We rent serving robots to restaurants and banquet halls, by the night or by the season.
We want a tape-guided food delivery robot in the figure of a waitress, about as tall as a person, holding out one tray.

1. We will take 200 a year.
2. It carries 10 kg. The tray has a flat area of at least 360 × 250 mm, stands 850 to 1,100 mm above the floor and lifts off for washing.
3. It travels at 0.8 m/s with a full tray on level floors, and crosses edges up to 5 mm high.
4. It follows our magnetic floor tape, 30 mm wide, and reads our 13.56 MHz table cards, 85.6 × 54 mm, which lie on the floor.
5. It stands 1.4 to 1.75 m tall, and is at most 650 mm wide and 800 mm deep. It turns round within a circle of 1.1 m.
6. It weighs at most 50 kg empty, so that two people can load it into a van.
7. It works 8 hours on one charge at 24 V nominal, drawing 60 W on average. Our chargers give 29.2 V and 5 A through a three-pole GX16 plug, whose third pole is bridged to minus. It must not drive off while plugged in.
8. It stops for people and chairs ahead. A stop button within reach of standing staff halts it within 0.7 m from 0.8 m/s. If a low obstacle stops it dead at that speed, it must not fall over with a full tray.
9. It speaks, has a face that lights up, and lets staff choose a table on a touch screen.
10. It gets spills, daily wiping and knocks of 100 N. Any scuffed outer piece, a wheel or the battery can be changed with hand tools.
11. It costs at most €3,000 to make, with at most €40,000 of tooling in all.

**Design reasoning**

**What the brief fixes**

The hard case is 10 kg held out in front of a narrow, tall figure that must also stop quickly. I work with an empty mass of 40 kg and an estimated centre of mass 26 mm behind the drive axle. Lighter is worse for tipping.

**Standing up with a full tray**

1. *Two driven wheels in the middle, four casters at the corners.* Driven wheels at the rear casters' line would need fewer casters. But the robot would then turn about a point 186 mm further back, and the tray's front corners would sweep about 1.3 m. With the axle in the middle they sweep 0.95 m.

2. *Tray close to the waist.* The tray is 460 × 330 mm and its middle lies 268 mm ahead of the axle. That leaves about 15 mm to the torso, so it can hardly come closer.

3. *Battery low and aft.* Front casters touch the floor 154 mm ahead of the axle, rear ones 202 mm behind. About the front contact:
   - robot: 392 N × 0.180 m = 70.6 N m
   - payload: 98 N × 0.114 m = 11.2 N m against
   - sprung wheels: 214 N × 0.154 m = 33.0 N m against

   The remaining 26.4 N m puts 74 N on the rear casters. The shift needs 60 W × 8 h = 480 Wh. A 20 Ah pack would just hold that when new, but at half the 9 kg it would take away 13.7 N m, half the reserve. I use 25.6 V, 40 Ah (1,024 Wh), 156 mm behind the axle.

4. *Tip guard.* The 5 mm steel chassis folds down in front into two feet, 10 mm above the floor and 64 mm ahead of the caster contact. They meet a sill 10 to 28 mm high before the casters do, and catch a forward pitch. An arch between them keeps steel away from the guide sensor.

**Pulling, gripping and braking**

5. *Sprung drives.* With rigid wheels and four casters, any hollow under the axle unloads the wheels. Each gearmotor therefore sits on a 4 mm steel swing, pivoted 90 mm ahead of the axle and 50 mm high, with 8 mm of travel each way. The spring's 206 N × 36/90 gives 82 N at the wheel; with the drive's own weight it is about 107 N.

6. *Motor and gearbox.* A 60 W motor at 3,000 rpm through 25:1 turns a 150 mm wheel at 120 rpm, or 0.94 m/s. That is close to the 1.0 m/s or so from which the full robot goes over when stopped dead, so the drivers cap the wheel at 102 rpm, or 0.8 m/s. Rolling (15 N) and 0.5 m/s² of acceleration (25 N) need 40 N × 0.075 / 2 = 1.5 N m per wheel. Rated torque is 0.19 × 25 × 0.8 = 3.8 N m, peak 9.

7. *Edges.* A 50 mm caster needs 0.75 of its load to mount 5 mm. Because the wheel trails its pivot, pulling presses it down by 50/90 of the pull. At a friction of 0.5 the wheels pull 148 N (5.6 N m each, within peak). The front casters then need about 116 N.

8. *Gearbox bearings.* With 200 N on a tyre, 41 mm outside the first bearing and with 12 mm between the two, that bearing takes 200 × 53/12 = 883 N. A 6003 carries about 3.2 kN at rest.

9. *Braking.* Per m/s², braking tips the full robot with 24.8 N m (40 kg × 0.37 m + 10 kg × 1.0 m) and eases the sprung wheels' push by 4.3 N m, so the rear casters stay down to about 26.4 / 20.5 = 1.3 m/s² with the load on the tray's middle. At 1.1 m/s² they lift once it sits (26.4 − 22.6) / 98 = 39 mm further forward, so the front casters must move forward. The drivers ramp at 1.1 m/s² for obstacles, which takes 0.29 m from 0.8 m/s. The stop button drops the motor relay, whose break contact lays a 6.8 ohm resistor across the drivers' supply; I estimate 1.15 m/s² at first from the motors' 0.94 m/s, and 0.56 m to rest from 0.8 m/s. There is no holding brake, since the floors are level.

**Carrying the tray inside thin arms**

10. *Steel tube in each arm.* A load-bearing plastic arm would put a lasting load on its bonded seam. A bent 22 × 2 mm S355 tube takes 54 N × 0.268 m = 14.5 N m, which is 25 MPa at 577 mm³, and lets the tray down about 1 mm. The arm shells carry only themselves.

11. *One central mast.* Crossbar, spine and mast are 30 × 30 × 2 mm tube. A full tray puts 29 N m on the spine, or 16 MPa. A 100 N push at the top of the head brings the mast, just above its gussets, to 132 N m, or 73 MPa. The frame parts at the waist on four M6 screws and one 14-pole plug.

12. *Carrier.* A 2 mm aluminium plate with four lips joins the arms. Slots take up 4 mm each way, so the arms need no exact spacing.

**A skin for 200 a year**

13. *Vacuum forming.* Injection moulds for skirt halves over 800 mm high would break the tooling limit, and laminating costs too many hours. Formed ABS, 2.5 to 2.8 mm thick, needs cheap tools. Hatch and visor follow the surfaces of skirt and face, so nine tool shapes serve eleven formed pieces. The cost aim also decides for fixed arms, folded sheet and bought drives.

14. *Printed linings.* Thin skins can't hold threads. Printed PETG pieces bonded behind them carry the inserts or back the seams, and need no tools.

15. *Seal at the waist, hood on the hatch.* Skirt and waist band leave a 3.3 mm gap, closed by 5 mm foam tape that also takes up forming tolerance. The hatch leans back by about 14°, so bare vents would take in what runs down the skirt. A printed hood is bonded over them: its five blades stand 10 mm out and hang lower than their slots.

**Sensing, power and cables**

16. An eight-point guide sensor hangs 28 mm above the tape, on aluminium so as not to bend its field. The card reader's underside is 35 mm above the floor, below a cut-out in the steel. Four ultrasonic sensors sit about 180 mm high. The tray reaches at least 0.2 m further forward than they do, so stopping must begin more than 0.5 m away.

17. The battery feeds a 20 A fuse and a 16 A breaker, then separate motor and logic branches. The charging plug's third pole holds the motor relay off. A diode keeps the socket's pins dead.

18. Motor leads have loops for the suspension. One loom climbs the mast. Leads to removable skins have bights, so that the skirt's front can be held 260 mm off while it is plugged in.

**Making**

- Laser-cut and folded: chassis, swings, supports, brackets, decks, carrier. Dowel holes are reamed.
- Sawn or bent, then welded: mast, upper frame, arms. The shoulders' dowel holes are reamed after welding, which removes weld distortion from the arms' position.
- Vacuum formed and trimmed: skins, visor, PP tray.
- Printed: waist band, neck, ears, vent hood and linings.
- Turned: pillars, bushes, spring rods, tray posts.
- Bought: gearmotors, wheels, casters, battery, drivers, switchgear, screen, sensors.

**Assembly**

1. Fit casters, guide sensor, card reader, skirt brackets and lower pillars to the chassis.
2. Build each drive on the bench with its spring captive, then screw it under the chassis.
3. Strap in the battery. Add the middle deck with switchgear and drivers, then the top deck with mast and main board.
4. Bolt on the upper frame with the waist band, then arms, neck, torso and head.
5. Add carrier and tray, then the skirt's halves and the hatch.

For service the skirt comes off with six hem and eight seam screws, all from outside. With its keeper off and its straps undone, the battery then slides out backwards, and a wheel comes off after one screw.

**Check against the brief**

- 200 a year: not shown yet. The processes suit it, but 28 printed pieces in each robot make 5,600 prints a year, whose printer hours must be worked out before release.
- Payload 10 kg: to be tested. Flat tray area about 407 × 277 mm (at least 360 × 250), rim at 980 mm (850 to 1,100), lifts off: met.
- 0.8 m/s: met, as the motors reach 0.94 m/s at rated speed and are capped at 0.8 m/s. 5 mm edges: to be tested; they need a friction near 0.5.
- Tape and cards: to be tested.
- Height 1,560 (1,400 to 1,750), width 566 (at most 650), depth about 716 mm (800), turning circle 0.95 m (1.1): met.
- Mass: to be tested; estimate 40 kg without ballast.
- 8 hours at 60 W: to be tested; the pack holds about twice the need. Charger and drive-off lock: met, as the GX16 socket bears 7 A against 5 A and its third pole holds the motor relay off.
- Stopping for people and chairs: to be tested. Stop button at 984 mm: met for reach; 0.56 m to rest, or 0.56 m × 60/50 = 0.67 m with ballast up to the limit on mass, is to be tested.
- Stopped dead: to be tested. I estimate that it goes over from about 1.0 m/s, and the drivers cap it at 0.8 m/s.
- Speech, lit face, touch screen: met.
- Spills: to be tested; the hood turns away what runs down the hatch, but a splash from below could still reach the vents. Daily wiping: to be tested with the cleaners in use, as alcohol can craze the acrylic visor; the touch screen still needs a seal. Knocks of 100 N: missed if the push lasts and comes from the side above about 0.65 m, as the empty robot goes over at 392 N × 0.167 m = 65 N m; short knocks are to be tested. A lasting push also topples it above about 0.6 m from behind with a full tray (70.6 − 11.2 = 59.4 N m), and from the front when it is empty and its rear casters trail forward (392 N × 0.144 m = 56.4 N m). It needs feet further out on every side under a wider and deeper hem, and ballast low down. The limits on mass and width allow 490 N × 0.325 m = 159 N m at most, so the height at which it bears 100 N must be worked out. Exchange with hand tools: met, but arm shells, visor, ears and vent hood are bonded, so an arm, the face, the head's back or the hatch is changed as a unit.
- Cost: not costed; both the €3,000 for each robot and the €40,000 for tooling must be worked out before release. Forming, printed linings, folded sheet and bought drives serve it.

Weak spots that must go: the tray is no hand rest, as about 95 N on its front rim lifts the rear casters when it is full. Front casters and tip guard must move forward under a deeper hem; 100 mm would leave 54 N m instead of 26.4, or about 300 N at the rim. The ultrasonic sensors don't see a shelf at tray height; a fifth, with its own channel, must look ahead there. Nothing holds the robot on a ramp, so it needs a hand-set parking brake for the van.

The model below still lacks these changes. Next:

1. Redraw the foot and redo its sums for tipping, edges and braking, as ballast lengthens the stop. Holds up release.
2. Work out where the fifth sensor sees past the tray and how its lead gets there, and how staff reach a parking brake under the skirt. Add both, then test them and the speed cap with a full tray. Holds up release.
3. Add a seal to the touch screen, then test it and the vent hood with spills, and the skin with the cleaners in use. Holds up release.
4. Work out the printer hours, the cost of each robot and the tooling. Holds up release.

design.py (build123d, millimetres) builds the pieces and their assembly, and ends with product, the parts list, where each made piece names the folder of its shop programs. Part 1 of 4:

FILE: design.py
"""Tape-guided waitress robot. It faces -y, +x is its left, and the origin lies on the floor under the middle of the drive axle."""

import functools
import math
from bisect import bisect
from itertools import accumulate

from build123d import *


LEFT, RIGHT = 1, -1
SIDES = (LEFT, RIGHT)
FRONT, BACK, WHOLE = 1, -1, 0
FACING = Plane.XZ  # parting plane of skirt, torso and head; its normal points forward
SIDEWAYS = Plane.YZ  # parting plane of an arm
ON_BASE = (Align.CENTER, Align.CENTER, Align.MIN)
HANGING = (Align.CENTER, Align.CENTER, Align.MAX)

# ---- Skin. Rows: height, half width, depth in front, depth behind, fullness, swell of the bust, draft at the seam
FIGURE = [
    (0, 279, 224, 277, 3.2, 0, 3), (55, 283, 228, 280, 3.2, 0, 3), (170, 257, 216, 265, 3.1, 0, 3), (350, 212, 187, 226, 2.85, 0, 3),
    (530, 174, 159, 182, 2.6, 0, 3), (700, 143, 133, 141, 2.4, 0, 3), (790, 126, 117, 119, 2.3, 0, 3), (850, 111, 103, 103, 2.3, 0, 3),
    (900, 100, 90, 87, 2.3, 0, 2), (945, 98, 85, 78, 2.3, 0, 2), (990, 106, 89, 77, 2.35, 0, 2), (1040, 118, 99, 81, 2.45, 4, 2),
    (1085, 130, 107, 85, 2.5, 12, 2), (1120, 138, 105, 86, 2.5, 13, 2), (1165, 144, 87, 81, 2.4, 4, 2), (1198, 140, 68, 69, 2.2, 0, 2),
    (1218, 121, 57, 60, 2.1, 0, 1), (1232, 94, 53, 55, 2, 0, 0), (1249, 70, 51, 52, 2, 0, 0), (1272, 55, 51, 51, 2, 0, 0),
    (1300, 51, 51, 51, 2, 0, 0), (1350, 51, 51, 51, 2, 0, 0)]
SLEEVE = [
    (1086, 9, 9, 9, 2, 0, 2), (1090, 25, 25, 25, 2.1, 0, 2), (1100, 39, 39, 39, 2.2, 0, 2), (1118, 46, 47, 47, 2.3, 0, 2), (1155, 48, 49, 49, 2.3, 0, 2),
    (1186, 45, 46, 46, 2.3, 0, 2), (1206, 36, 35, 35, 2.2, 0, 2), (1216, 22, 21, 21, 2.1, 0, 2), (1219, 8, 8, 8, 2, 0, 2)]
HEAD = [
    (1266, 30, 60, 28, 2, 0, 1), (1293, 60, 85, 58, 2, 0, 1), (1320, 80, 101, 79, 2.05, 0, 1), (1365, 103, 116, 104, 2.1, 0, 1),
    (1410, 116, 123, 119, 2.15, 0, 1), (1455, 120, 122, 123, 2.15, 0, 1), (1495, 109, 108, 112, 2.1, 0, 1), (1530, 77, 76, 80, 2, 0, 1),
    (1552, 40, 40, 43, 2, 0, 1), (1560, 7, 7, 7, 2, 0, 1)]
# Arm rows: y and z of the outer edge, y and z of the inner edge, half width, fullness, depth of the grooves between the fingers
ARM = [  # elbow, forearm and fingers
    (33, 1150, -33, 1150, 29, 2.1, 0), (35, 1070, -35, 1070, 29, 2.1, 0), (33, 1000, -33, 1005, 28, 2.1, 0), (31, 940, -37, 970, 28, 2.1, 0),
    (10, 900, -49, 955, 28, 2.1, 0), (-42, 887, -68, 949, 28, 2.1, 0), (-118, 889, -120, 948, 28, 2.1, 0), (-200, 898, -200, 946, 24, 2.1, 0),
    (-275, 904, -275, 944, 19, 2.1, 0), (-325, 899, -325, 948, 19, 2.4, 0.4), (-375, 893, -375, 950, 19, 2.8, 3), (-408, 895, -408, 949, 18, 2.8, 2.8),
    (-426, 905, -426, 941, 13, 2.5, 1), (-433, 917, -433, 929, 6, 2, 0)]
ARM_DRAFT, FINGER_GROOVES, FINGER_SPREAD = 2, (-0.48, 0, 0.48), 0.15  # grooves as shares of the half height
BUST_PLACE, BUST_SPREAD = 0.42, 0.33  # shares of the half width
BROW, BROW_Z, BROW_SPREAD, BROW_WRAP = 7, 1504, 12, 0.15  # a ridge over the visor, which runs out at the temples

DRESS_WALL, HEAD_WALL, ARM_WALL, TRAY_WALL = 2.8, 2.5, 2.5, 2.7
PRINT_WALL = 3
SEAM = 0.18  # between two halves
SEAT, HATCH_SEAT = 0.09, 0.14
BOND = 0.2  # bond line and slip gap behind the skin
REACH = 700  # beyond any skin

HEM_Z, SKIRT_TOP, SKIRT_DIP, SKIRT_DIP_HALF = 28, 858, 829, 112
BAND_BOTTOM, BAND_TOP = 812, 940
BAND_FLOOR, BAND_OPENING = 6, (146, 84)
WAIST_GAP, WAIST_TUCK_Z = 3.3, (865, 905)  # between band and skirt; over these heights the band swells to fit the torso
WAIST_SEAL, WAIST_SEAL_SUNK = (12, 5), 0.5  # foam tape in that gap, squeezed by a third
HEM_SCREW_Z, HEM_SCREW_Y, HEM_SCREW_X = 50, 125, 90  # two on each side and two behind
TORSO_BOTTOM = 910
SLEEVE_X, SLEEVE_HEM, ARMPIT_X = 158, 1113, 137
COLLAR_X, COLLAR_Z = 92, 1226
NECKLINE_NOTCH = [(-54, 1193), (-65, 1173)]
NECKLINE_SWEEP = (25, 1193)
NAPE_Z = 1216
YOKE_FRONT, YOKE_BACK = 1162, 1192
YOKE_HALF, YOKE_FLARE = 78, 20  # at its lower edge; its sides rise about square to the shoulders
HEAD_BOTTOM, CHIN_Z, JAW_SLANT, JAW_SCRAP = 1293, 1277, 13, (180, 60)
VISOR_TOP, VISOR_BOTTOM, VISOR_HALF = 1494, 1351, 109
VISOR_BROW, VISOR_CHEEK, VISOR_WIDEST_Z = (106, 1490), (99, 1380), 1450
VISOR_CORNERS, VISOR_GAP = (12, 25), 0.4
VISOR_END_Y = -52
VISOR_SCREW = (99, 1435)
FRAME_CONE = (45, 125)  # its tip behind the seam, and from there to the plane of these two sizes
FRAME_OUTSIDE, FRAME_WINDOW = (330, -72, 84, 30), (184, -46, 38, 20)  # width, bottom and top from the eyes, corner
EAR_D, EAR_HIGH, EAR_Y, EAR_Z, EAR_CHAMFER, EAR_ROUND = 68, 14, 42, 1438, 4.5, 10
SPEAKER_D, SPEAKER_SEAT, SPEAKER_HOLE, GRILLE_HOLE = 40, 10, 24, 3
RING_Y, RING_BOTTOM, HEAD_SCREW_Y, HEAD_SCREW_Z = (-12, 17), 1322, 10, (1348, 1522)
SONAR_Z, SONAR_PITCH, SONAR_HOLE, SONAR_RIM = 179, 120, 22, 25
SONAR_D, SONAR_DEEP, SONAR_BEZEL, SONAR_NUT = 18, 20, 1.5, 24  # M18 x 1 barrel; its nut across the flats
SONAR_LIPS, SONAR_SAG, SONAR_SQUEEZE = (1, 3.5), 0.5, 0.9  # the rubber sleeve stands so far outside and inside the skin; room for the skin's curve; what the nut takes up
HATCH, HATCH_Z, HATCH_CORNER, HATCH_GAP = (210, 250), 410, 16, 0.6
HATCH_SCREW_X, HATCH_SCREW_IN, HATCH_LAP, LEDGE_HALF = 70, 11, (14, 20), 85
VENT, VENT_PITCH, VENTS = (110, 6), 16, 5
VENT_HOOD, BLADE_SLOPE, BLADE_RISE = (122, 10, 2), 55, 6  # width, depth and wall; its blades' fall from the skin's normal, and their root above the slot's middle
CLEAT, CLEATS_Z, CLEAT_SCREW = (38, 240), (250, 670), (11, 100)  # its screws from the seam and from its middle
CHARGE_Z, CHARGE_D = 120, 16
WAIST_SCREW, NAPE_SCREW = (48, 923), (60, 1203)  # x and z
CONSOLE, CONSOLE_Z, CONSOLE_Y = (198, 130), 1114, 92
KEYPAD, KEYPAD_Z, KEYPAD_Y = (60, 120), 1012, 87
PLINTH_CORNER, PLINTH_EDGE, PLINTH_DRAFT, PLINTH_DEEP = 14, 6, 6, 55
SCREEN, SCREEN_BODY, SCREEN_VIEW, SCREEN_HOLES = (181, 113, 8), (162, 94, 24), (155, 87), (172, 104)  # 7 inch
POWER_Z, POWER_D, STOP_Z, STOP_D = 1027, 19, 984, 22  # IEC 60947-5-1 22 mm mount
FLANK_CLEAT, FLANK_CLEAT_AT, FLANK_SLOPE = (28, 120, 4), (105, 1010), 12
SLEEVE_CLEAT, SLEEVE_CLEAT_FROM, SLEEVE_CLEAT_HOLLOW, SLEEVE_SCREW = 34, (148, 1166), 37, (10, 35)  # its screw from the seam, and its elevation
CHEST_Z, CHEST_BLOCK, CHEST_SCREW_X = 1100, (76, 18), 28

# ---- Arms and tray
ARM_X, ARM_SPLAY, ARM_TOP = 168, 3.5, 1135
ARM_TUBE, ARM_TUBE_WALL, ARM_BEND, FOREARM_Z, FOREARM_TUBE = 22, 2, 50, 922, 405
POST_Y, POST_D, POST_PEG, POST_PEG_LONG, POST_THREAD = (-190, -380), 12, 8, 3, 10
RIB_THICK, UPPER_RIB_Z, WRIST_RIB_Y = 8, 1120, -240
ARM_CLEAT, OUTER_CLEAT_END, HAND_RIB_THICK, RIB_GAP = (14, 5), -215, 12, 2
TRAY, TRAY_CORNER, TRAY_RIM_Z, TRAY_DEEP = (460, 330), 38, 980, 21
TRAY_Y = -268  # close to the waist, to keep the load near the casters
TRAY_LIP, TRAY_FLARE, TRAY_ROUND = 8, 35, 6
PAD_THICK, PAD_D, TRAY_PADS = 3, 10, (372, 260)
PADS_AT = [(i * TRAY_PADS[0] / 4, TRAY_Y + j * TRAY_PADS[1] / 4) for j in range(-2, 3) for i in range(-2, 3) if (i + j) % 2 == 0]
CARRIER_T, CARRIER, CARRIER_LIP, CARRIER_NOTCH = 2, (428, 298), 10, 34
CARRIER_SLOT = (13, 6.6)  # they take up 4 each way between the two arms
CARRIER_Z = TRAY_RIM_Z - TRAY_DEEP - PAD_THICK - CARRIER_T

# ---- Chassis and decks, all
CHASSIS_T, CHASSIS_Z, CHASSIS_WIDE, CHASSIS_Y = 5, 68, 502, (-208, 258)
CHASSIS_CORNER, CHASSIS_ROUND = (86, 73), 120  # in front and behind
CHASSIS_OVER_FLANGES, CHASSIS_FLANGE = 532, (200, 30)
GUARD_WIDE, GUARD_Z, GUARD_ARCH = 204, 10, (124, 104, 46)  # a front flange that clears an 8 mm sill; its arch at the foot, at the top, and how high
CHASSIS_TOP = CHASSIS_Z + CHASSIS_T
MOTOR_SLOT, WHEEL_SLOT, NUT_SLOT = (20, 76), (154, 242, 164), 32  # from x, (to x,) width; a wheel slides off its shaft and drops out
FRONT_CASTER, REAR_CASTER = (145, -170), (192, 186)  # as far out as they can swivel inside the hem
CASTER_PLATE, CASTER_PLATE_T, CASTER_HOLES = 60, 2.5, 46
CASTER_WHEEL, CASTER_WIDE, CASTER_TRAIL = 50, 20, 16
SKIRT_BRACKET_T, SKIRT_BRACKET, SKIRT_BRACKET_HOLES = 3, (34, 44, 10), (18, 32)  # width, foot, end below the screw; pitch, from the face
SKIRT_WASHER, SKIRT_WASHER_SQUEEZE = (16, 2), 0.3
PILLAR_D, PILLAR_THREAD, PILLAR_DRILL = 16, 20, 26
LOWER_PILLARS, LOWER_PILLAR_LONG, UPPER_PILLARS, UPPER_PILLAR_LONG = (356, 208), 191, (260, 224), 130
DECK_T, DECK_FLANGE, MIDDLE_DECK, MIDDLE_CORNER, TOP_DECK = 3, 22, (394, 298), (36, 33), (284, 262)
MIDDLE_Z = CHASSIS_TOP + LOWER_PILLAR_LONG
MIDDLE_TOP = MIDDLE_Z + DECK_T
UPPER_Z = MIDDLE_TOP + UPPER_PILLAR_LONG
UPPER_TOP = UPPER_Z + DECK_T
GROMMET_HOLE, GROMMET_BORE, GROMMET_RIM = 22, 17, 27
MOTOR_GROMMET, BATTERY_GROMMET, SENSOR_GROMMET = (62, -14), (-24, 8), (76, -128)
MIDDLE_GROMMETS = [MOTOR_GROMMET, (-MOTOR_GROMMET[0], MOTOR_GROMMET[1]), BATTERY_GROMMET, SENSOR_GROMMET]
TOP_GROMMETS = [(70, -100), (100, -100), (90, 92), (-75, 100)]

# ---- Drives and suspension
TRACK, WHEEL_D, WHEEL_WIDE, TREAD, HUB_LONG = 380, 150, 40, 14, 32
AXLE_Z = WHEEL_D / 2
GEAR_RATIO, GEAR_FRAME, GEAR_LONG, GEAR_PILOT, GEAR_PCD = 25, 60, 62, 50, 70  # 60 mm planetary head
MOTOR_D, MOTOR_LONG, ENCODER_D, ENCODER_LONG = 57, 54, 46, 16
SHAFT_D, SHAFT_SHOULDER, SHAFT_END, KEY, KEY_LONG = 14, 10, 40, 5, 22  # DIN 6885 key
WHEEL_WASHER = (22, 3)
SWING_X, SWING_WIDE, SWING_T, SWING_BOTTOM, SWING_WEB_END = 134, 56, 4, 26, -34
SWING_NOSE, SWING_PLATE, SWING_KNEE, SWING_HEEL = 11, 72, -70, 24  # the heel is the inner cheek's height at the web's end
GEAR_FACE_X = SWING_X + SWING_WIDE / 2 - SWING_T
# The wheel trails its pivot: driving presses the tyre down by 0.56 of its pull and takes that off the casters, and braking eases it
PIVOT_Y, PIVOT_Z, PIVOT_D, SWING_RANGE = -90, 50, 10, 5.1  # 8 mm each way at the wheel
BUSH_D, BUSH_LONG, BUSH_FLANGE, BUSH_PRESS, BUSH_PLAY = 13, 8, (18, 2.5), 0.05, 0.1
SUPPORT_WIDE, SUPPORT_Y, SUPPORT_CHEEK, SUPPORT_HOLES, SUPPORT_HOLES_Y = 70, (-126, -76), 14, (26, 26), -101
TONGUE, TONGUE_END = 44, -36
DOWEL, DOWELS_Y, DOWEL_PRESS, DOWEL_PLAY = (5, 8), (-118, -79), 0.02, 0.1  # they hold the wheel's toe to 0.15 degree
ROD_Y, ROD_D, ROD_BORE, ROD_FOOT, ROD_SLOT = -54, 10, 6.4, (24, 6), (18, 13)  # the slot clears the rod by 2 at either stop
ROD_WASHER = (6.6, 22, 2)  # ISO 7094 M6
SPRING_D, SPRING_WIRE, SPRING_COILS, SPRING_FREE = 32, 3.5, 4, 46.5  # 16.5 N/mm; with the drive's own weight 107 N and 2.6 N/mm at the wheel
BUMP_D, BUMP_BORE, BUMP_LONG = 22, 9.7, 6  # about 50 N/mm at the wheel
SWING_SEAT, SUPPORT_SEAT = SWING_BOTTOM + SWING_T, CHASSIS_Z - SWING_T

# ---- Battery and electrics
BATTERY, BATTERY_Y, BATTERY_PAD, BATTERY_PAD_X = (260, 135, 168), 156, (26, 124, 8), 88
PAD_SQUEEZE = 2  # the straps draw the battery this far into its foam
CRADLE_T, CRADLE_LONG, CRADLE_END, CRADLE_LIP, CRADLE_HOLES = 2, 210, 28, 30, (100, 90)
STRAP_T, STRAP_WIDE, STRAP_FOOT, STRAPS, STRAPS_Y = 2, 25, 24, (292, 56), 180
KEEPER, KEEPER_HOLES, KEEPER_HOLE_Y = (120, 22), 80, 12.5
KEEPER_Y = BATTERY_Y + BATTERY[1] / 2 + 0.5
BATTERY_Z = CHASSIS_TOP + CRADLE_T + BATTERY_PAD[2] - PAD_SQUEEZE
BATTERY_SOCKET_Z = 215
GUIDE, GUIDE_Y, GUIDE_Z, GUIDE_HOLES, GUIDE_BOLT_Y = (120, 18, 22), -182, 28, 60, -155
GUIDE_BRACKET_T, GUIDE_BRACKET = 2, (84, 28, 40)
READER, READER_Y, READER_HOLES, READER_WINDOW = (96, 66, 14), -100, (82, 52), (62, 50)
SPACER_D, SPACER_LONG = 10, 19
RAIL, RAIL_Y, RAIL_HOLES = (280, 35, 7.5), 85, 264  # EN 60715 top-hat rail
RAIL_UNITS = {"Main fuse": (-101, 18), "Breaker": (-82, 18), "Charge diode": (-63, 18), "Charge fuse": (-44, 18), "Logic fuse": (-25, 18),
              "Supply block": (4, 38), "Inrush limiter": (33, 18), "Motor relay": (57, 28), "Motor block": (91, 38)}  # x and width
END_CLAMP, END_CLAMP_X = (8, 48, 30), 115
RAIL_UNIT, RAIL_SHOULDER, RAIL_ROWS, RAIL_COLUMN = (80, 66), 38, (-34, -24, 24, 34), 12
PLUS_ROWS, MINUS_ROWS = (0, 1), (2, 3)  # of the two-pole blocks: plus in front, minus behind
MAKE, COIL, COMMON, BREAK = 3, 2, 0, 1  # rows of the motor relay
# Keyed sockets, width and depth. Of those on one unit, only like ones take the same plug.
POWER, PHASES, FEEDBACK, SIGNAL, PAIR = (15, 9), (17, 8), (14, 10), (13, 11), (8, 12)
# Boxed units: length, width, height, sockets along the top
DRIVER = (84, 60, 28, ((-30, POWER), (-10, PHASES), (10, FEEDBACK), (30, SIGNAL)))
CONVERTER = (62, 44, 22, ((-18, POWER), (0, POWER), (18, SIGNAL)))  # in, through, out
SONAR_HUB = (76, 30, 18, ((-30, PAIR), (-15, PAIR), (0, SIGNAL), (15, PAIR), (30, PAIR)))
VOICE = (64, 40, 14, ((-24, PAIR), (-8, FEEDBACK), (8, SIGNAL), (24, PAIR)))
RADIO, RESISTOR = (50, 32, 14, ((12, SIGNAL),)), (50, 18, 16, ((-16, POWER), (16, POWER)))
EAR_T, EAR_OUT, SOCKET_HIGH = 2, 6, 7  # mounting ears and sockets of boxed units
DRIVER_AT, SONAR_HUB_AT, RESISTOR_AT = (62, -72), (0, -126), (132, 20)
CONVERTERS_AT, RADIO_AT = [(-92, 52), (-92, -8)], (-92, -72)
BOARD, BOARD_AT, BOARD_HOLES, BOARD_STANDOFF = (90, 130, 1.6), (93, -2), (80, 60), 12
BOARD_Z, BOARD_CORNER = UPPER_Z + BOARD_STANDOFF, 3
BOARD_PLUGS = {"guide": (-15, -57), "reader": (20, -57), "sonar": (-25, -44), "right driver": (-2, -44), "left driver": (22, -44),
               "loom": (-14, 43), "head supply": (22, 43), "radio": (-24, 57), "supply": (0, 57), "relay": (22, 57), "charger": (34, 30)}
EYES, EYES_Z, EYE, EYE_X, EYE_HOLES, EYE_STANDOFF = (134, 56), 1430, 48, 34, (126, 46), 25
EYE_SOCKET_Z, VOICE_Z = 1445, 1398

# ---- Mast and upper frame
TUBE, TUBE_WALL, TUBE_CORNER, PLATE_T = 30, 2, 4, 4
FOOT, FOOT_HOLES, GUSSET, GUSSET_T = (80, 240), (54, 212), (80, 130), 3
CAP, CAP_HOLES = 78, 56
WAIST_PLATE, WAIST_PLATE_CORNER, BAND_HOLES, PLUG_X, PLUG_D = (156, 120), 36, (76, 100), 56, 20
CROSSBAR_Z, CROSSBAR_END = 1169, 146
FLANGE_D, FLANGE_PCD, SHOULDER_FROM, SHOULDER_T = 62, 44, 116, 6
SHOULDER_DOWELS, SHOULDER_DOWEL_LONG = [(8, -22), (8, 22)], 10  # they hold the hands to 1 each way
CHEST_PLATE = (76, 30)
NECK_PLATE_D, NECK_PLATE_TOP, NECK_HOLES, NECK_FLANGE, LOOM_CLEAR, LOOM_HOLE_Y = 84, 1335, 48, 4, 25, 30  # the head lead's plug passes here
HEAD_BRACKET_T, HEAD_BRACKET, HEAD_BRACKET_Y, FRAME_BOSSES = 3, (146, 94, 160), -44, (55, (1364, 1487))
CLIP_BORE, CLIP_SCREW, CLIP_PILOT, MAST_CLIPS, SPINE_CLIPS = 10, 7, 2.8, (600, 800), (1130,)
MAST_BOTTOM, MAST_TOP = UPPER_TOP + PLATE_T, BAND_TOP - PLATE_T
SPINE_BOTTOM, SPINE_TOP = BAND_TOP + PLATE_T, NECK_PLATE_TOP - PLATE_T
SHOULDER_Z = CROSSBAR_Z - TUBE / 2 - SHOULDER_T
HEAD_BRACKET_Z = NECK_PLATE_TOP + NECK_FLANGE

# ---- Standard parts, by thread
CLEAR = {3: 3.4, 4: 4.5, 5: 5.5, 6: 6.6, 8: 9}
PITCH = {3: 0.5, 4: 0.7, 5: 0.8, 6: 1, 8: 1.25}
CAP_HEAD = {4: (7, 3), 5: (8.5, 4), 6: (10, 5), 8: (13, 6)}  # ISO 4762: head, key
BUTTON_HEAD = {3: (5.7, 1.65, 2), 4: (7.6, 2.2, 2.5), 5: (9.5, 2.75, 3), 6: (10.5, 3.3, 4)}  # ISO 7380: head, height, key
LOCK_NUT = {6: (10, 5.2, 7), 8: (13, 6.8, 9.2)}  # ISO 7040: flats, hexagon, height
WASHER = {8: (8.4, 16, 1.6)}  # ISO 7089
CLINCH = {3: (4.2, 6.3, 1.5), 4: (5.4, 7.9, 2), 5: (6.4, 8.7, 2), 6: (8.7, 11, 4)}  # hole, body, height
INSERT_LONG = {3: 4, 4: 6}
INSERT_SUNK = 0.4
PANEL_NUT_T = 3


# ================================================================ Sculpted bodies

@functools.cache
def faired(rows, count=600):
    """So many rows at even steps, on the natural cubic spline through the given ones."""
    steps = [math.dist(a[:6], b[:6]) for a, b in zip(rows, rows[1:])]
    knots, columns = [0, *accumulate(steps)], []
    for values in zip(*rows):
        bends = [0.0] * len(rows)
        for _ in range(30):
            for k, (g, h) in enumerate(zip(steps, steps[1:]), 1):
                turn = (values[k + 1] - values[k]) / h - (values[k] - values[k - 1]) / g
                bends[k] = (6 * turn - g * bends[k - 1] - h * bends[k + 1]) / (2 * (g + h))
        column = []
        for i in range(count):
            s = knots[-1] * i / (count - 1)
            k = min(bisect(knots, s), len(steps)) - 1
            t = (s - knots[k]) / steps[k]
            column.append((1 - t) * values[k] + t * values[k + 1] - steps[k] ** 2 * t * (1 - t) * ((2 - t) * bends[k] + (1 + t) * bends[k + 1]) / 6)
        columns.append(column)
    return list(zip(*columns))


def bust(across, side):
    return (side > 0) * sum(math.exp(-((across + s * BUST_PLACE) / BUST_SPREAD) ** 2) for s in SIDES)


def brow(across, side):
    return (side > 0) / (1 - across ** 2 / (1 + BROW_WRAP))


def fingers(across, side):
    return -sum(math.exp(-((across - groove) / FINGER_SPREAD) ** 2) for groove in FINGER_GROOVES)


def arch(row, side, relief, count):
    """Points of one section on one side of the parting plane, from seam to seam."""
    u0, v0, u1, v1, above, below, fullness, swell, draft = row
    a, b, high = Vector(u0, v0), Vector(u1, v1), above if side > 0 else below
    lean, points = math.tan(math.radians(draft)) * high / ((b - a).length / 2), []
    for k in range(count):
        cos, sin = math.cos(k * math.pi / (count - 1)), math.sin(k * math.pi / (count - 1))
        radius = (abs(cos) ** fullness + abs(sin) ** fullness) ** (-1 / fullness)
        rise = radius * sin
        across = -radius * cos * (1 - lean * rise * (1 - rise) ** 2)
        points.append((a + b) / 2 + (b - a) / 2 * across + Vector(0, 0, side * rise * (high + swell * relief(across, side))))
    return points


def slope(line, k):
    if 0 < k < len(line) - 1:
        return line[k + 1] - line[k - 1]
    return line[1] * 4 - line[0] * 3 - line[2] if k == 0 else line[-1] * 3 - line[-2] * 4 + line[-3]


def inset_arches(rows, side, inset, *style):
    """The sections, moved inward along the surface's normal. The two end sections stay flat."""
    grid, out = [arch(row, side, *style) for row in rows], []
    for i, line in enumerate(grid):
        square, points = Vector(0, 0, 1).cross(line[-1] - line[0]).normalized(), []
        domed = abs(slope([g[len(line) // 2] for g in grid], i).normalized().dot(square)) < 0.5
        for k, p in enumerate(line):
            along = slope([g[k] for g in grid], i)
            q = p - slope(line, k).cross(along).normalized() * inset * side
            if i in (0, len(grid) - 1):
                off = (q - p).dot(square)
                q -= square * (off + inset * (1 if i else -1)) if domed else along * (off / along.dot(square))
            points.append(q)
        out.append(points)
    return out


def sculpted(rows, side, inset, past, at, count, style=(bust, 25)):
    """A solid lofted through rows: whole, or the half on one side with a drafted skirt that runs past the parting plane."""
    rows = [rows[round(k * (len(rows) - 1) / (count - 1))] for k in range(count)]
    spline = lambda points: Edge.make_spline(points, parameters=list(range(len(points))))
    wires = []
    for points, other in zip(inset_arches(rows, side or FRONT, inset, *style), inset_arches(rows, BACK, inset, *style)):
        a, b = (Vector(p.X, p.Y, -0.3 * side) for p in (points[0], points[-1]))
        if side:
            out, down = (b - a).normalized() * past * 0.07, Vector(0, 0, -side * past)
            rim = [b, b + out + down, a - out + down, a]
            closing = [Edge.make_line(p, q) for p, q in zip(rim, rim[1:])]
        else:
            closing = [spline([b, *other[-2:0:-1], a])]
        wires.append(at * Wire([spline([a, *points[1:-1], b]), *closing]))
    return Solid.make_loft(wires)


def upright(table, low=0, high=2000, x=0):
    rows = faired(tuple((x - half, z, x + half, z, *rest) for z, half, *rest in table))
    return [row for row in rows if low <= row[1] <= high]


def runs_past(inset):
    return 2 + 2.5 * max(inset, 0)


@functools.cache
def skirt_body(side, inset=0):
    return sculpted(upright(FIGURE, high=SKIRT_TOP + 30), side, inset, runs_past(inset), FACING, 30)


@functools.cache
def waist_body(inset):
    """The figure's waist, tucked in where the skirt closes round it."""
    (low, high), rows = WAIST_TUCK_Z, []
    for left, z, right, _, front, back, *rest in upright(FIGURE, BAND_BOTTOM - 15, BAND_TOP + 15):
        share = min(max((high - z) / (high - low), 0), 1)
        tuck = (WAIST_GAP - BOND) * share ** 2 * (3 - 2 * share)
        rows.append((left + tuck, z, right - tuck, z, front - tuck, back - tuck, *rest))
    return sculpted(rows, WHOLE, inset, 0, FACING, 16)


@functools.cache
def trunk_body(side, inset=0):
    return sculpted(upright(FIGURE, TORSO_BOTTOM - 22, COLLAR_Z + 40), side, inset, runs_past(inset), FACING, 36)


@functools.cache
def neck_body(inset):
    return sculpted(upright(FIGURE, YOKE_FRONT - 15), WHOLE, inset, 0, FACING, 26)


@functools.cache
def head_body(side, inset=0):
    rows = [(*row[:7], BROW * math.exp(-((row[1] - BROW_Z) / BROW_SPREAD) ** 2), row[8]) for row in upright(HEAD)]
    return sculpted(rows, side, inset, runs_past(inset), FACING, 30 if side == BACK else 50, (brow, 25))


@functools.cache
def sleeve_body(s, side, inset=0):
    return sculpted(upright(SLEEVE, x=s * SLEEVE_X), side, inset, runs_past(inset) + 0.4, FACING, 24)


@functools.cache
def arm_body(side, inset=0, end=-REACH):
    rows = faired(tuple((*row[:5], *row[4:], ARM_DRAFT) for row in ARM))
    return sculpted([row for row in rows if row[0] > end], side, inset, runs_past(inset), SIDEWAYS, 64, (fingers, 43))


def plinth(size, z, y, inset):
    """A flat, drafted pad on the back of the torso."""
    with BuildPart() as part:
        with BuildSketch(Plane((0, y - inset, z), x_dir=(1, 0, 0), z_dir=(0, -1, 0))):
            RectangleRounded(size[0] - 2 * inset, size[1] - 2 * inset, PLINTH_CORNER - inset)
        extrude(amount=PLINTH_DEEP, taper=-PLINTH_DRAFT)
        fillet(part.faces().sort_by(Axis.Y)[-1].edges(), PLINTH_EDGE - inset)
    return part.part


@functools.cache
def torso_body(side, inset=0):
    """Trunk and sleeves, with the pads for screen and buttons on the back."""
    sleeves = [sleeve_body(s, side, inset) for s in SIDES]
    pads = [plinth(CONSOLE, CONSOLE_Z, CONSOLE_Y, inset), plinth(KEYPAD, KEYPAD_Z, KEYPAD_Y, inset)] if side == BACK else []
    return trunk_body(side, inset).fuse(*sleeves, *pads)


def slab(x=(-REACH, REACH), y=(-REACH, REACH), z=(-REACH, 3 * REACH)):
    (x0, x1), (y0, y1), (z0, z1) = sorted(x), sorted(y), sorted(z)
    return Solid.make_box(x1 - x0, y1 - y0, z1 - z0, Plane((x0, y0, z0)))


def half_space(side, low, high):
    return slab(y=(-side * SEAM / 2, -side * REACH), z=(low, high))


def through(outline, side):
    """An outline of the front view, drawn out through the front or the back."""
    return Solid.extrude(FACING.offset(-5 * side) * outline.faces()[0], (0, -side * REACH, 0))


def spot(body, start, way):
    """The plane that touches a body where a line from start leaves it; its normal points out."""
    point, normal = max(body.find_intersection_points(Axis(start, way)), key=lambda hit: hit[0].dot(Vector(way)))
    normal = normal if normal.dot(Vector(way)) > 0 else -normal
    return Plane(point, x_dir=Vector(0, 0, 1).cross(normal).normalized(), z_dir=normal).location


def level(place):
    """A place on the skin, turned so that its normal lies level."""
    sideways = place.x_axis.direction
    return Plane(place.position, x_dir=sideways, z_dir=sideways.cross(Vector(0, 0, 1))).location


def grid(size, x=0, y=0):
    return [(x + i * size[0] / 2, y + j * size[1] / 2) for j in (-1, 1) for i in SIDES]


@functools.cache
def spots(name):
    """Where screws, sensors, ears and the charging socket sit on the skin."""
    pair = lambda body, side, x, z: [spot(body, (s * x, 0, z), (0, -side, 0)) for s in SIDES]
    hem = lambda side: [level(spot(skirt_body(side), (0, -side * HEM_SCREW_Y, HEM_SCREW_Z), (s, 0, 0))) for s in SIDES]
    rise = math.radians(SLEEVE_SCREW[1])
    return {
        "front hem": lambda: hem(FRONT),
        "back hem": lambda: hem(BACK) + [level(place) for place in pair(skirt_body(BACK), BACK, HEM_SCREW_X, HEM_SCREW_Z)],
        "hem": lambda: spots("front hem") + spots("back hem"),
        "sleeve": lambda: [spot(sleeve_body(s, BACK), (s * SLEEVE_X, SLEEVE_SCREW[0], SLEEVE_CLEAT_FROM[1]), (s * math.cos(rise), 0, math.sin(rise))) for s in SIDES],
        "sonar": lambda: [spot(skirt_body(FRONT), ((k - 1.5) * SONAR_PITCH, 0, SONAR_Z), (0, -1, 0)) for k in range(4)],
        "charge": lambda: [spot(skirt_body(BACK), (0, 0, CHARGE_Z), (0, 1, 0))],
        "hatch": lambda: [p for s in (-1, 1) for p in pair(skirt_body(BACK), BACK, HATCH_SCREW_X, HATCH_Z + s * (HATCH[1] / 2 - HATCH_SCREW_IN))],
        "seam": lambda: [spot(skirt_body(BACK), (0, CLEAT_SCREW[0], z + k * CLEAT_SCREW[1]), (s, 0, 0)) for z in CLEATS_Z for s in SIDES for k in (-1, 1)],
        "belly": lambda: pair(trunk_body(FRONT), FRONT, *WAIST_SCREW),
        "loin": lambda: pair(trunk_body(BACK), BACK, *WAIST_SCREW),
        "nape": lambda: pair(trunk_body(BACK), BACK, *NAPE_SCREW),
        "visor": lambda: pair(head_body(FRONT), FRONT, *VISOR_SCREW),
        "head": lambda: [spot(head_body(BACK), (0, HEAD_SCREW_Y, z), (s, 0, 0)) for z in HEAD_SCREW_Z for s in SIDES],
        "ear": lambda: [spot(head_body(BACK), (0, EAR_Y, EAR_Z), (s, 0, 0)) for s in SIDES],
    }[name]()


def bore(places, d, deep=12, above=4):
    """Holes along the normals of places on the skin."""
    return [place * Solid.make_cylinder(d / 2, deep + above, Plane.XY.offset(-deep)) for place in places]


def insert_bosses(places, d, wall, within):
    """Bosses for heat-set inserts behind a skin of that wall."""
    return [boss & within for boss in bore(places, 2 * d + 4, wall + INSERT_LONG[d] + 4, 0)]


def insert_holes(places, d, wall):
    return bore(places, d + 1, wall + INSERT_LONG[d] + 6)


# ================================================================ Trim lines, as seen from the front

def waist_scoop():
    with BuildSketch() as sketch:
        with BuildLine():
            dip = ThreePointArc((-SKIRT_DIP_HALF, SKIRT_TOP + 1), (0, SKIRT_DIP), (SKIRT_DIP_HALF, SKIRT_TOP + 1))
            Polyline(dip @ 1, (SKIRT_DIP_HALF + 40, SKIRT_TOP + 20), (SKIRT_DIP_HALF + 40, SKIRT_TOP + 60), (-SKIRT_DIP_HALF - 40, SKIRT_TOP + 60), (-SKIRT_DIP_HALF - 40, SKIRT_TOP + 20), dip @ 0)
        make_face()
    return sketch.sketch


def hatch_outline(grow=0):
    with BuildSketch() as sketch:
        with Locations((0, HATCH_Z)):
            RectangleRounded(HATCH[0] + 2 * grow, HATCH[1] + 2 * grow, HATCH_CORNER + grow)
    return sketch.sketch


def hatch_vents():
    with BuildSketch() as sketch:
        with Locations((0, HATCH_Z + HATCH[1] / 5)), GridLocations(0, VENT_PITCH, 1, VENTS):
            SlotOverall(*VENT)
    return sketch.sketch


def neckline(side):
    """In front it slants from the left shoulder down to a notch on the right; behind it is a shallow round."""
    top = COLLAR_Z + 50
    with BuildSketch() as sketch:
        with BuildLine():
            Polyline((COLLAR_X, COLLAR_Z), (COLLAR_X, top), (-COLLAR_X, top), (-COLLAR_X, COLLAR_Z))
            if side == FRONT:
                Polyline((-COLLAR_X, COLLAR_Z), *NECKLINE_NOTCH)
                ThreePointArc(NECKLINE_NOTCH[-1], NECKLINE_SWEEP, (COLLAR_X, COLLAR_Z))
            else:
                ThreePointArc((-COLLAR_X, COLLAR_Z), (0, NAPE_Z), (COLLAR_X, COLLAR_Z))
        make_face()
        fillet([v for v in sketch.vertices() if v.Y < top - 1], 5.5)  # the cutter's radius
    return sketch.sketch


def armholes():
    with BuildSketch() as sketch:
        with Locations(*[(s * (ARMPIT_X + 45), SLEEVE_HEM - 25) for s in SIDES]):
            RectangleRounded(90, 50, 5.5)
    return sketch.sketch


def screen_window():
    with BuildSketch() as sketch:
        with Locations((0, CONSOLE_Z)):
            RectangleRounded(SCREEN_BODY[0] + 2, SCREEN_BODY[1] + 2, 9)
    return sketch.sketch


def under_chin():
    """As seen along the jaw's plane, which falls toward the chin."""
    with BuildSketch() as sketch:
        with Locations((0, HEAD_BOTTOM * math.cos(math.radians(JAW_SLANT)))):
            Rectangle(*JAW_SCRAP, align=(Align.CENTER, Align.MAX))
    return sketch.sketch


def visor_outline(grow=0):
    """Four arcs with round corners: brow, cheeks and the two sides."""
    brow, cheek = [[(s * x, z) for s in SIDES] for x, z in (VISOR_BROW, VISOR_CHEEK)]
    arcs = [(brow[0], (0, VISOR_TOP), brow[1]), (cheek[0], (0, VISOR_BOTTOM), cheek[1]), *((brow[k], (s * VISOR_HALF, VISOR_WIDEST_Z), cheek[k]) for k, s in enumerate(SIDES))]
    with BuildSketch() as sketch:
        for k, arc in enumerate(Edge.make_three_point_arc(*points) for points in arcs):
            with Locations(Pos(arc.arc_center) * Rot(0, 0, 90 * (k > 1))):
                Circle(arc.radius + grow, mode=Mode.INTERSECT if k else Mode.ADD)
        for upper, radius in zip((True, False), VISOR_CORNERS):
            fillet([v for v in sketch.vertices() if (v.Y > VISOR_WIDEST_Z) == upper], radius + grow)
    return sketch.sketch


def post_holes():
    """As seen from above. The adhesive round each post seals the arm."""
    with BuildSketch() as sketch:
        with Locations(*[(0, y) for y in POST_Y]):
            Circle(POST_D / 2 + BOND)
    return sketch.sketch


# ================================================================ Skin

def formed(body, side, wall, keep):
    """One skin over its forming tool, trimmed to a box or a drawn-out outline."""
    return (body(side) & keep) - body(side, wall)


def make_skirt_front():
    with BuildPart() as part:
        add(formed(skirt_body, FRONT, DRESS_WALL, half_space(FRONT, HEM_Z, SKIRT_TOP)))
        add(through(waist_scoop(), FRONT), mode=Mode.SUBTRACT)
        add(bore(spots("sonar"), SONAR_HOLE), mode=Mode.SUBTRACT)
        add(bore(spots("front hem"), CLEAR[5]), mode=Mode.SUBTRACT)
    return part.part


def make_skirt_back():
    with BuildPart() as part:
        add(formed(skirt_body, BACK, DRESS_WALL, half_space(BACK, HEM_Z, SKIRT_TOP)))
        add(through(hatch_outline(HATCH_GAP), BACK), mode=Mode.SUBTRACT)
        add(bore(spots("charge"), CHARGE_D + 0.5) + bore(spots("seam"), CLEAR[4], 8) + bore(spots("back hem"), CLEAR[5]), mode=Mode.SUBTRACT)
    return part.part


def make_hatch():
    with BuildPart() as part:
        add(formed(skirt_body, BACK, DRESS_WALL, through(hatch_outline(), BACK)))
        add([through(vent, BACK) for vent in hatch_vents().faces()], mode=Mode.SUBTRACT)
        add(bore(spots("hatch"), CLEAR[4]), mode=Mode.SUBTRACT)
    return part.part


def make_torso(side):
    with BuildPart() as part:
        add(formed(torso_body, side, DRESS_WALL, half_space(side, TORSO_BOTTOM, COLLAR_Z + 20)))
        add([through(cut, side) for cut in (neckline(side), *armholes().faces())], mode=Mode.SUBTRACT)
        add(bore(spots("belly") if side == FRONT else spots("loin") + spots("nape") + spots("sleeve"), CLEAR[4], 8), mode=Mode.SUBTRACT)
        if side == BACK:  # screen and buttons
            add(through(screen_window(), BACK), mode=Mode.SUBTRACT)
            for places, d in console_holes():
                add(bore(places, d, DRESS_WALL + 1), mode=Mode.SUBTRACT)
    return part.part


def make_torso_front():
    return make_torso(FRONT)


def make_torso_back():
    return make_torso(BACK)


def on_back(x, y, z):
    return Pos(x, y, z) * Rot(-90, 0, 0)


def console_holes():
    return [([on_back(x, CONSOLE_Y, z) for x, z in grid(SCREEN_HOLES, y=CONSOLE_Z)], CLEAR[3]),
            ([on_back(0, KEYPAD_Y, POWER_Z)], POWER_D + 0.5), ([on_back(0, KEYPAD_Y, STOP_Z)], STOP_D + 0.5)]


def visor_room(gap=0):
    return through(visor_outline(gap), FRONT) & slab(y=(-REACH, VISOR_END_Y + gap))


def make_head_front():
    with BuildPart() as part:
        add(formed(head_body, FRONT, HEAD_WALL, half_space(FRONT, CHIN_Z - 2, 3 * REACH)))
        add([visor_room(VISOR_GAP), Rot(JAW_SLANT, 0, 0) * extrude(FACING * under_chin(), amount=REACH, both=True, mode=Mode.PRIVATE)], mode=Mode.SUBTRACT)
    return part.part


def make_head_back():
    with BuildPart() as part:
        add(formed(head_body, BACK, HEAD_WALL, half_space(BACK, HEAD_BOTTOM, 3 * REACH)))
        add(bore(spots("head"), CLEAR[3]) + bore(spots("ear"), SPEAKER_HOLE), mode=Mode.SUBTRACT)
    return part.part


def make_visor():
    with BuildPart() as part:
        add(formed(head_body, FRONT, HEAD_WALL, visor_room()))
        add(bore(spots("visor"), CLEAR[3]), mode=Mode.SUBTRACT)
    return part.part


def make_arm_half(side):
    """Half an arm with its hand. Both arms take the same two halves."""
    with BuildPart() as part:
        add(formed(arm_body, side, ARM_WALL, slab(x=(side * SEAM / 2, side * REACH), z=(0, ARM_TOP))))
        extrude(Plane.XY.offset(FOREARM_Z) * post_holes(), amount=CARRIER_Z - FOREARM_Z, mode=Mode.SUBTRACT)
    return part.part


def make_arm_shell_left():
    return make_arm_half(LEFT)


def make_arm_shell_right():
    return make_arm_half(RIGHT)


def tray_body(inset, margin):
    """The dish below the rim, under a slab that stands margin beyond the tray. The rim's top is z = 0."""
    drop, flare = TRAY_WALL - inset, math.radians(TRAY_FLARE)
    edge = TRAY_LIP + TRAY_WALL - drop * math.tan(math.pi / 4 - flare / 2)
    with BuildPart() as part:
        with BuildSketch(Plane.XY.offset(-drop)):
            RectangleRounded(TRAY[0] - 2 * edge, TRAY[1] - 2 * edge, TRAY_CORNER - edge)
        extrude(amount=TRAY_DEEP - TRAY_WALL, dir=(0, 0, -1), taper=TRAY_FLARE)
        fillet(part.faces().sort_by(Axis.Z)[0].edges(), TRAY_ROUND + drop)
        with Locations((0, 0, -drop)):
            Box(TRAY[0] + 2 * margin, TRAY[1] + 2 * margin, 2 * TRAY_WALL, align=ON_BASE)
        fillet(part.faces().filter_by(Plane.XY).sort_by(Axis.Z)[1].inner_wires()[0].edges(), TRAY_ROUND - drop)
    return part.part


def tray_outline():
    with BuildSketch() as sketch:
        RectangleRounded(*TRAY, TRAY_CORNER)
    return sketch.sketch


def make_tray():
    with BuildPart() as part:
        add(tray_body(0, 5))
        add(tray_body(TRAY_WALL, 10), mode=Mode.SUBTRACT)
        extrude(tray_outline(), amount=2 * TRAY_DEEP, both=True, mode=Mode.INTERSECT)
    return part.part


# ================================================================ Printed pieces in and behind the skin

LINING = DRESS_WALL + BOND
HEAD_LINING = HEAD_WALL + BOND


def make_waist_band():
    """The skirt's halves close on a seal round it; the torso is screwed to it and its floor to the waist plate."""
    outside, screws = waist_body(LINING), spots("belly") + spots("loin")
    with BuildPart() as part:
        add(outside & slab(z=(BAND_BOTTOM, BAND_TOP)))
        add(waist_body(LINING + PRINT_WALL) & slab(z=(BAND_BOTTOM - 5, BAND_TOP - BAND_FLOOR)), mode=Mode.SUBTRACT)
        add(insert_bosses(screws, 4, LINING, waist_body(LINING + 1)))
        add(insert_holes(screws, 4, LINING), mode=Mode.SUBTRACT)
        with Locations((0, 0, BAND_TOP)), Locations(*grid(BAND_HOLES)):
            Cylinder(6, BAND_FLOOR + 3, align=HANGING)
            Hole(2.5, BAND_FLOOR + 4)
        with BuildSketch(Plane.XY.offset(BAND_TOP)):
            RectangleRounded(*BAND_OPENING, 22)
        extrude(amount=-BAND_FLOOR - 1, mode=Mode.SUBTRACT)
    return part.part


def make_neck():
    """Neck and yoke: it fills the dress's neckline and hangs on the neck plate."""
    with BuildPart() as part:
        with BuildSketch(FACING):
            top = YOKE_HALF + (HEAD_BRACKET_Z - YOKE_FRONT) * math.tan(math.radians(YOKE_FLARE))
            Polygon((-YOKE_HALF, YOKE_FRONT), (YOKE_HALF, YOKE_FRONT), (top, HEAD_BRACKET_Z), (-top, HEAD_BRACKET_Z), align=None)
        extrude(amount=REACH, both=True)
        add(neck_body(LINING), mode=Mode.INTERSECT)
        add(neck_body(LINING + PRINT_WALL) & slab(z=(YOKE_FRONT - 5, NECK_PLATE_TOP)), mode=Mode.SUBTRACT)
        add(slab(y=(0, REACH), z=(0, YOKE_BACK)), mode=Mode.SUBTRACT)  # only the front reaches down behind the neckline
        add(insert_bosses(spots("nape"), 4, LINING, neck_body(LINING + 1)))
        add(insert_holes(spots("nape"), 4, LINING), mode=Mode.SUBTRACT)
        with BuildSketch(Plane.XY.offset(HEAD_BRACKET_Z)):
            with Locations(*grid((NECK_HOLES, NECK_HOLES))):
                Circle(CLEAR[4] / 2)
            with Locations((0, LOOM_HOLE_Y)):
                Circle(LOOM_CLEAR / 2)
        extrude(amount=-NECK_FLANGE - 1, mode=Mode.SUBTRACT)
    return part.part


def make_seam_cleat(k):
    """Bonded to the skirt's front behind the seam; the back is screwed to it. With holes along both edges it serves either side."""
    z, screws = CLEATS_Z[k], spots("seam")[4 * k:4 * k + 4]
    with BuildPart() as part:
        add(skirt_body(WHOLE, LINING) & slab((0, REACH), (-CLEAT[0] / 2, CLEAT[0] / 2), (z - CLEAT[1] / 2, z + CLEAT[1] / 2)))
        add(skirt_body(WHOLE, LINING + INSERT_LONG[4] + 2), mode=Mode.SUBTRACT)
        add(insert_holes(screws[:2] + [Rot(0, 0, 180) * place for place in screws[2:]], 4, LINING), mode=Mode.SUBTRACT)
    return part.part


def make_lower_cleat():
    return make_seam_cleat(0)


def make_upper_cleat():
    return make_seam_cleat(1)


def make_left_flank_cleat():
    """Bonded to the torso's front behind the seam, between waist and armpit; the back laps over it."""
    (wide, long, thick), (x, z) = FLANK_CLEAT, FLANK_CLEAT_AT
    with BuildPart() as part:
        with BuildSketch(Pos(x, 0, z) * Rot(0, FLANK_SLOPE, 0) * Plane.YZ.location):
            Rectangle(wide, long)
        extrude(amount=wide, both=True)
        add(trunk_body(WHOLE, DRESS_WALL + BOND / 2), mode=Mode.INTERSECT)
        add(trunk_body(WHOLE, LINING + thick), mode=Mode.SUBTRACT)
    return part.part


def make_right_flank_cleat():
    with BuildPart() as part:
        add(make_left_flank_cleat().mirror(Plane.YZ))
    return part.part


def make_sleeve_cleat():
    """An arch bonded into the front of a sleeve; the back is screwed to it. With holes along both edges it serves either side."""
    (x, z), (left, right) = SLEEVE_CLEAT_FROM, spots("sleeve")
    with BuildPart() as part:
        add(sleeve_body(LEFT, WHOLE, LINING) & slab((x, REACH), (-SLEEVE_CLEAT / 2, SLEEVE_CLEAT / 2), (z, 3 * REACH)))
        with Locations((SLEEVE_X, 0, z)):
            Cylinder(SLEEVE_CLEAT_HOLLOW, 2 * SLEEVE_CLEAT, rotation=(90, 0, 0), mode=Mode.SUBTRACT)
        add(insert_holes([left, Rot(0, 0, 180) * right], 4, LINING), mode=Mode.SUBTRACT)
    return part.part


def make_hatch_ledge(way):
    """A strip bonded behind the lower (-1) or upper (1) edge of the hatch's opening."""
    edge, screws = HATCH_Z + way * HATCH[1] / 2, spots("hatch")[way + 1:way + 3]
    with BuildPart() as part:
        add(skirt_body(BACK, LINING) & slab((-LEDGE_HALF, LEDGE_HALF), (20, REACH), (edge + way * HATCH_LAP[0], edge - way * HATCH_LAP[1])))
        add(skirt_body(BACK, LINING + INSERT_LONG[4] + 2), mode=Mode.SUBTRACT)
        add(insert_holes(screws, 4, LINING), mode=Mode.SUBTRACT)
    return part.part


def make_lower_ledge():
    return make_hatch_ledge(-1)


def make_upper_ledge():
    return make_hatch_ledge(1)


def make_vent_hood():
    """Louvres bonded over the hatch's vents. Each blade falls away from the skin and hangs lower than its slot."""
    (wide, deep, t), middle, reach = VENT_HOOD, HATCH_Z + HATCH[1] / 5, (VENTS - 1) / 2 * VENT_PITCH
    vents = [spot(skirt_body(BACK), (0, 0, middle - reach + k * VENT_PITCH), (0, 1, 0)) for k in range(VENTS)]
    cheeks = [slab((s * wide / 2, s * (wide / 2 - t)), (20, REACH), (middle - reach - 10, middle + reach + 14)) for s in SIDES]
    blade = slab(((t - wide) / 2, (wide - t) / 2), (-t / 2, t / 2), (-30, 30))
    with BuildPart() as part:
        add(cheeks + [vent * Pos(0, BLADE_RISE, 0) * Rot(BLADE_SLOPE, 0, 0) * blade for vent in vents])
        add(skirt_body(BACK, -deep), mode=Mode.INTERSECT)
        add(skirt_body(BACK, -BOND), mode=Mode.SUBTRACT)
    return part.part


def make_chest_block():
    """Bonded behind the bust and screwed to the chest plate."""
    (wide, high), face = CHEST_BLOCK, -TUBE / 2 - PLATE_T
    with BuildPart() as part:
        with BuildSketch(Plane.XY.offset(CHEST_Z)):
            with Locations((0, face)):
                Rectangle(wide, 120, align=(Align.CENTER, Align.MAX))
            with Locations((0, face - 14)):
                RectangleRounded(wide - 12, 66, 8, align=(Align.CENTER, Align.MAX), mode=Mode.SUBTRACT)
        extrude(amount=high / 2, both=True)
        add(trunk_body(FRONT, LINING), mode=Mode.INTERSECT)
        add(bore([on_back(s * CHEST_SCREW_X, face, CHEST_Z) for s in SIDES], 5, 11), mode=Mode.SUBTRACT)
    return part.part


def frame_bosses(y):
    return [on_back(s * FRAME_BOSSES[0], y, z) for z in FRAME_BOSSES[1] for s in SIDES]


def face_cone(wide, low, high, corner):
    """A cone from behind the middle of the head; its sides meet the face about square."""
    with BuildPart() as part:
        for share in (0.5, 1.5):
            with BuildSketch(FACING.offset(share * FRAME_CONE[1] - FRAME_CONE[0])), Locations((0, EYES_Z + share * (low + high) / 2)):
                RectangleRounded(share * wide, share * (high - low), share * corner)
        loft(ruled=True)
    return part.part

def make_visor_frame():
    """The ledge on which the visor is bonded. Its bosses hold the face on the head bracket."""
    buried = head_body(FRONT, HEAD_LINING + 1)
    with BuildPart() as part:
        add(head_body(FRONT, HEAD_LINING) & face_cone(*FRAME_OUTSIDE) & slab(y=(-REACH, HEAD_BRACKET_Y)))
        add([head_body(FRONT, HEAD_LINING + PRINT_WALL), face_cone(*FRAME_WINDOW)], mode=Mode.SUBTRACT)
        add([boss & buried for boss in bore(frame_bosses(HEAD_BRACKET_Y), 12, 90, 0)])
        add(bore(frame_bosses(HEAD_BRACKET_Y), 5, 11), mode=Mode.SUBTRACT)
        add(insert_bosses(spots("visor"), 3, HEAD_LINING, buried))
        add(insert_holes(spots("visor"), 3, HEAD_LINING), mode=Mode.SUBTRACT)
    return part.part


def make_head_ring():
    """Bonded into the face along the seam; the back of the head is screwed to it."""
    with BuildPart() as part:
        add(head_body(WHOLE, HEAD_LINING) & slab(y=RING_Y, z=(RING_BOTTOM, 3 * REACH)))
        add(head_body(WHOLE, HEAD_LINING + PRINT_WALL), mode=Mode.SUBTRACT)
        add(insert_bosses(spots("head"), 3, HEAD_LINING, head_body(WHOLE, HEAD_LINING + 1)))
        add(insert_holes(spots("head"), 3, HEAD_LINING), mode=Mode.SUBTRACT)
    return part.part


def make_ear(place):
    """A round cap over a speaker. Its origin lies on the head's skin."""
    with BuildPart() as part:
        with Locations((0, 0, EAR_HIGH)):
            Cylinder(EAR_D / 2, 2 * EAR_HIGH, align=HANGING)
        chamfer(part.edges().sort_by(Axis.Z)[-1], EAR_CHAMFER)
        fillet(part.edges().filter_by(GeomType.CIRCLE).sort_by(Axis.Z)[-2], EAR_ROUND)
        add(place.inverse() * head_body(BACK, -BOND), mode=Mode.SUBTRACT)
        with Locations((0, 0, SPEAKER_SEAT)):  # seat and grille
            Cylinder(SPEAKER_D / 2 + BOND, 2 * EAR_HIGH, align=HANGING, mode=Mode.SUBTRACT)
        with BuildSketch(Plane.XY.offset(EAR_HIGH)):
            Circle(GRILLE_HOLE / 2)
            for ring in (1, 2):
                with PolarLocations(ring * 6.5, ring * 6):
                    Circle(GRILLE_HOLE / 2)
        extrude(amount=-EAR_HIGH, mode=Mode.SUBTRACT)
    return part.part


def make_left_ear():
    return make_ear(spots("ear")[0])


def make_right_ear():
    return make_ear(spots("ear")[1])


def make_arm_rib(across, mouth):
    """A slotted former that holds the arm's shells on their tube."""
    with BuildPart() as part:
        with BuildSketch(across):
            with Locations((mouth, 0)):
                Rectangle(90, 90, align=(Align.MAX, Align.CENTER))
            with Locations((30, 0)):
                SlotCenterToCenter(60, ARM_TUBE + 2 * BOND, mode=Mode.SUBTRACT)
        extrude(amount=RIB_THICK / 2, both=True)
        add(arm_body(WHOLE, ARM_WALL + BOND), mode=Mode.INTERSECT)
    return part.part


def make_upper_rib():
    return make_arm_rib(Plane.XY.offset(UPPER_RIB_Z), ARM_TUBE)


def make_wrist_rib():
    return make_arm_rib(Plane((0, WRIST_RIB_Y, FOREARM_Z), x_dir=(1, 0, 0), z_dir=(0, -1, 0)), ARM_TUBE / 2)


def make_hand_rib():
    """It slides on the tube's end, and backs the seam under the hand and over the fingers."""
    wrist, post = WRIST_RIB_Y - RIB_THICK / 2 - RIB_GAP, POST_Y[1] - POST_D / 2 - RIB_GAP
    with BuildPart() as part:
        add(arm_body(WHOLE, ARM_WALL + BOND) & slab((-HAND_RIB_THICK / 2, HAND_RIB_THICK / 2), (ARM[-2][0], wrist)))
        add(slab(y=(post, REACH), z=(FOREARM_Z, 3 * REACH)), mode=Mode.SUBTRACT)
        with BuildSketch(Plane.XZ), Locations((0, FOREARM_Z)):
            Circle(ARM_TUBE / 2 + BOND)
        extrude(amount=FOREARM_TUBE + BOND, mode=Mode.SUBTRACT)
    return part.part


def make_arm_cleat(k, end):
    """A strip that laps an arm's seam from the upper rib down to end: round the elbow (0) or in its crook (1)."""
    (wide, thick), lining = ARM_CLEAT, ARM_WALL + BOND
    with BuildPart() as part:
        along_seam = arm_body(WHOLE, lining) & slab((-wide / 2, wide / 2), (end, REACH), (0, UPPER_RIB_Z - RIB_THICK / 2 - RIB_GAP))
        strips = along_seam - arm_body(WHOLE, lining + thick, WRIST_RIB_Y - 20)
        add(sorted(strips.solids(), key=lambda strip: strip.bounding_box().min.Z)[k])
    return part.part


def make_outer_arm_cleat():
    return make_arm_cleat(0, OUTER_CLEAT_END)


def make_inner_arm_cleat():
    return make_arm_cleat(1, POST_Y[0] + POST_D / 2 + RIB_GAP)


# ================================================================ Sheet metal

def folded(path, t):
    """Section of a sheet t thick whose middle follows path, with square bends of inside radius t."""
    points = [Vector(*p) for p in path]
    ways = [(b - a).normalized() for a, b in zip(points, points[1:])]
    lefts = [Vector(-w.Y, w.X) * t / 2 for w in ways]
    shifts = [lefts[0], *(a + b for a, b in zip(lefts, lefts[1:])), lefts[-1]]
    face = Face(Wire.make_polygon([p - s for p, s in zip(points, shifts)] + [p + s for p, s in zip(points, shifts)][::-1]))
    for p, s, a, b in zip(points[1:], shifts[1:], ways, ways[1:]):
        for radius, corner in ((t, p + s * a.cross(b).Z), (2 * t, p - s * a.cross(b).Z)):
            face = face.fillet_2d(radius, [min(face.vertices(), key=lambda v: (Vector(v) - corner).length)])
    return face


def channel(wide, legs, t):
    """A channel whose web lies from 0 to t; its legs end at that level."""
    x = (wide - t) / 2
    return folded([(-x, legs), (-x, t / 2), (x, t / 2), (x, legs)], t)


def both_sides(points):
    return [(s * x, y) for s in SIDES for x, y in points]


def ear_holes(unit, at, turn=0):
    reach = unit[0] / 2 + EAR_OUT
    return [(at[0] + s * reach * (not turn), at[1] + s * reach * bool(turn)) for s in SIDES]


CASTER_AT = [(s * x, y) for x, y in (FRONT_CASTER, REAR_CASTER) for s in SIDES]
CASTER_BOLTS = [p for at in CASTER_AT for p in grid((CASTER_HOLES, CASTER_HOLES), *at)]
SUPPORT_BOLTS = both_sides(grid(SUPPORT_HOLES, SWING_X, SUPPORT_HOLES_Y))
DOWELS = both_sides([(SWING_X, y) for y in DOWELS_Y])
CRADLE_BOLTS, STRAP_BOLTS = grid(CRADLE_HOLES, y=BATTERY_Y), grid(STRAPS, y=STRAPS_Y)
KEEPER_BOLTS = both_sides([(KEEPER_HOLES / 2, KEEPER_Y + KEEPER_HOLE_Y)])
GUIDE_BOLTS, READER_BOLTS = both_sides([(GUIDE_HOLES / 2, GUIDE_BOLT_Y)]), grid(READER_HOLES, y=READER_Y)
RODS = both_sides([(SWING_X, ROD_Y)])
DRIVERS_AT = both_sides([DRIVER_AT])
MIDDLE_BOLTS = [*(p for at in DRIVERS_AT for p in ear_holes(DRIVER, at)), *ear_holes(SONAR_HUB, SONAR_HUB_AT), *ear_holes(RESISTOR, RESISTOR_AT, 90)]
RAIL_BOLTS = both_sides([(RAIL_HOLES / 2, RAIL_Y)])
TOP_BOLTS = [*(p for at in CONVERTERS_AT for p in ear_holes(CONVERTER, at)), *ear_holes(RADIO, RADIO_AT)]
BOARD_BOLTS = [(s * BOARD_HOLES[0] / 2, k * BOARD_HOLES[1]) for s in SIDES for k in (-1, 0, 1)]
FLANGE_BOLTS = [(FLANGE_PCD / 2 * math.cos(math.radians(a)), FLANGE_PCD / 2 * math.sin(math.radians(a))) for a in (0, 120, 240)]
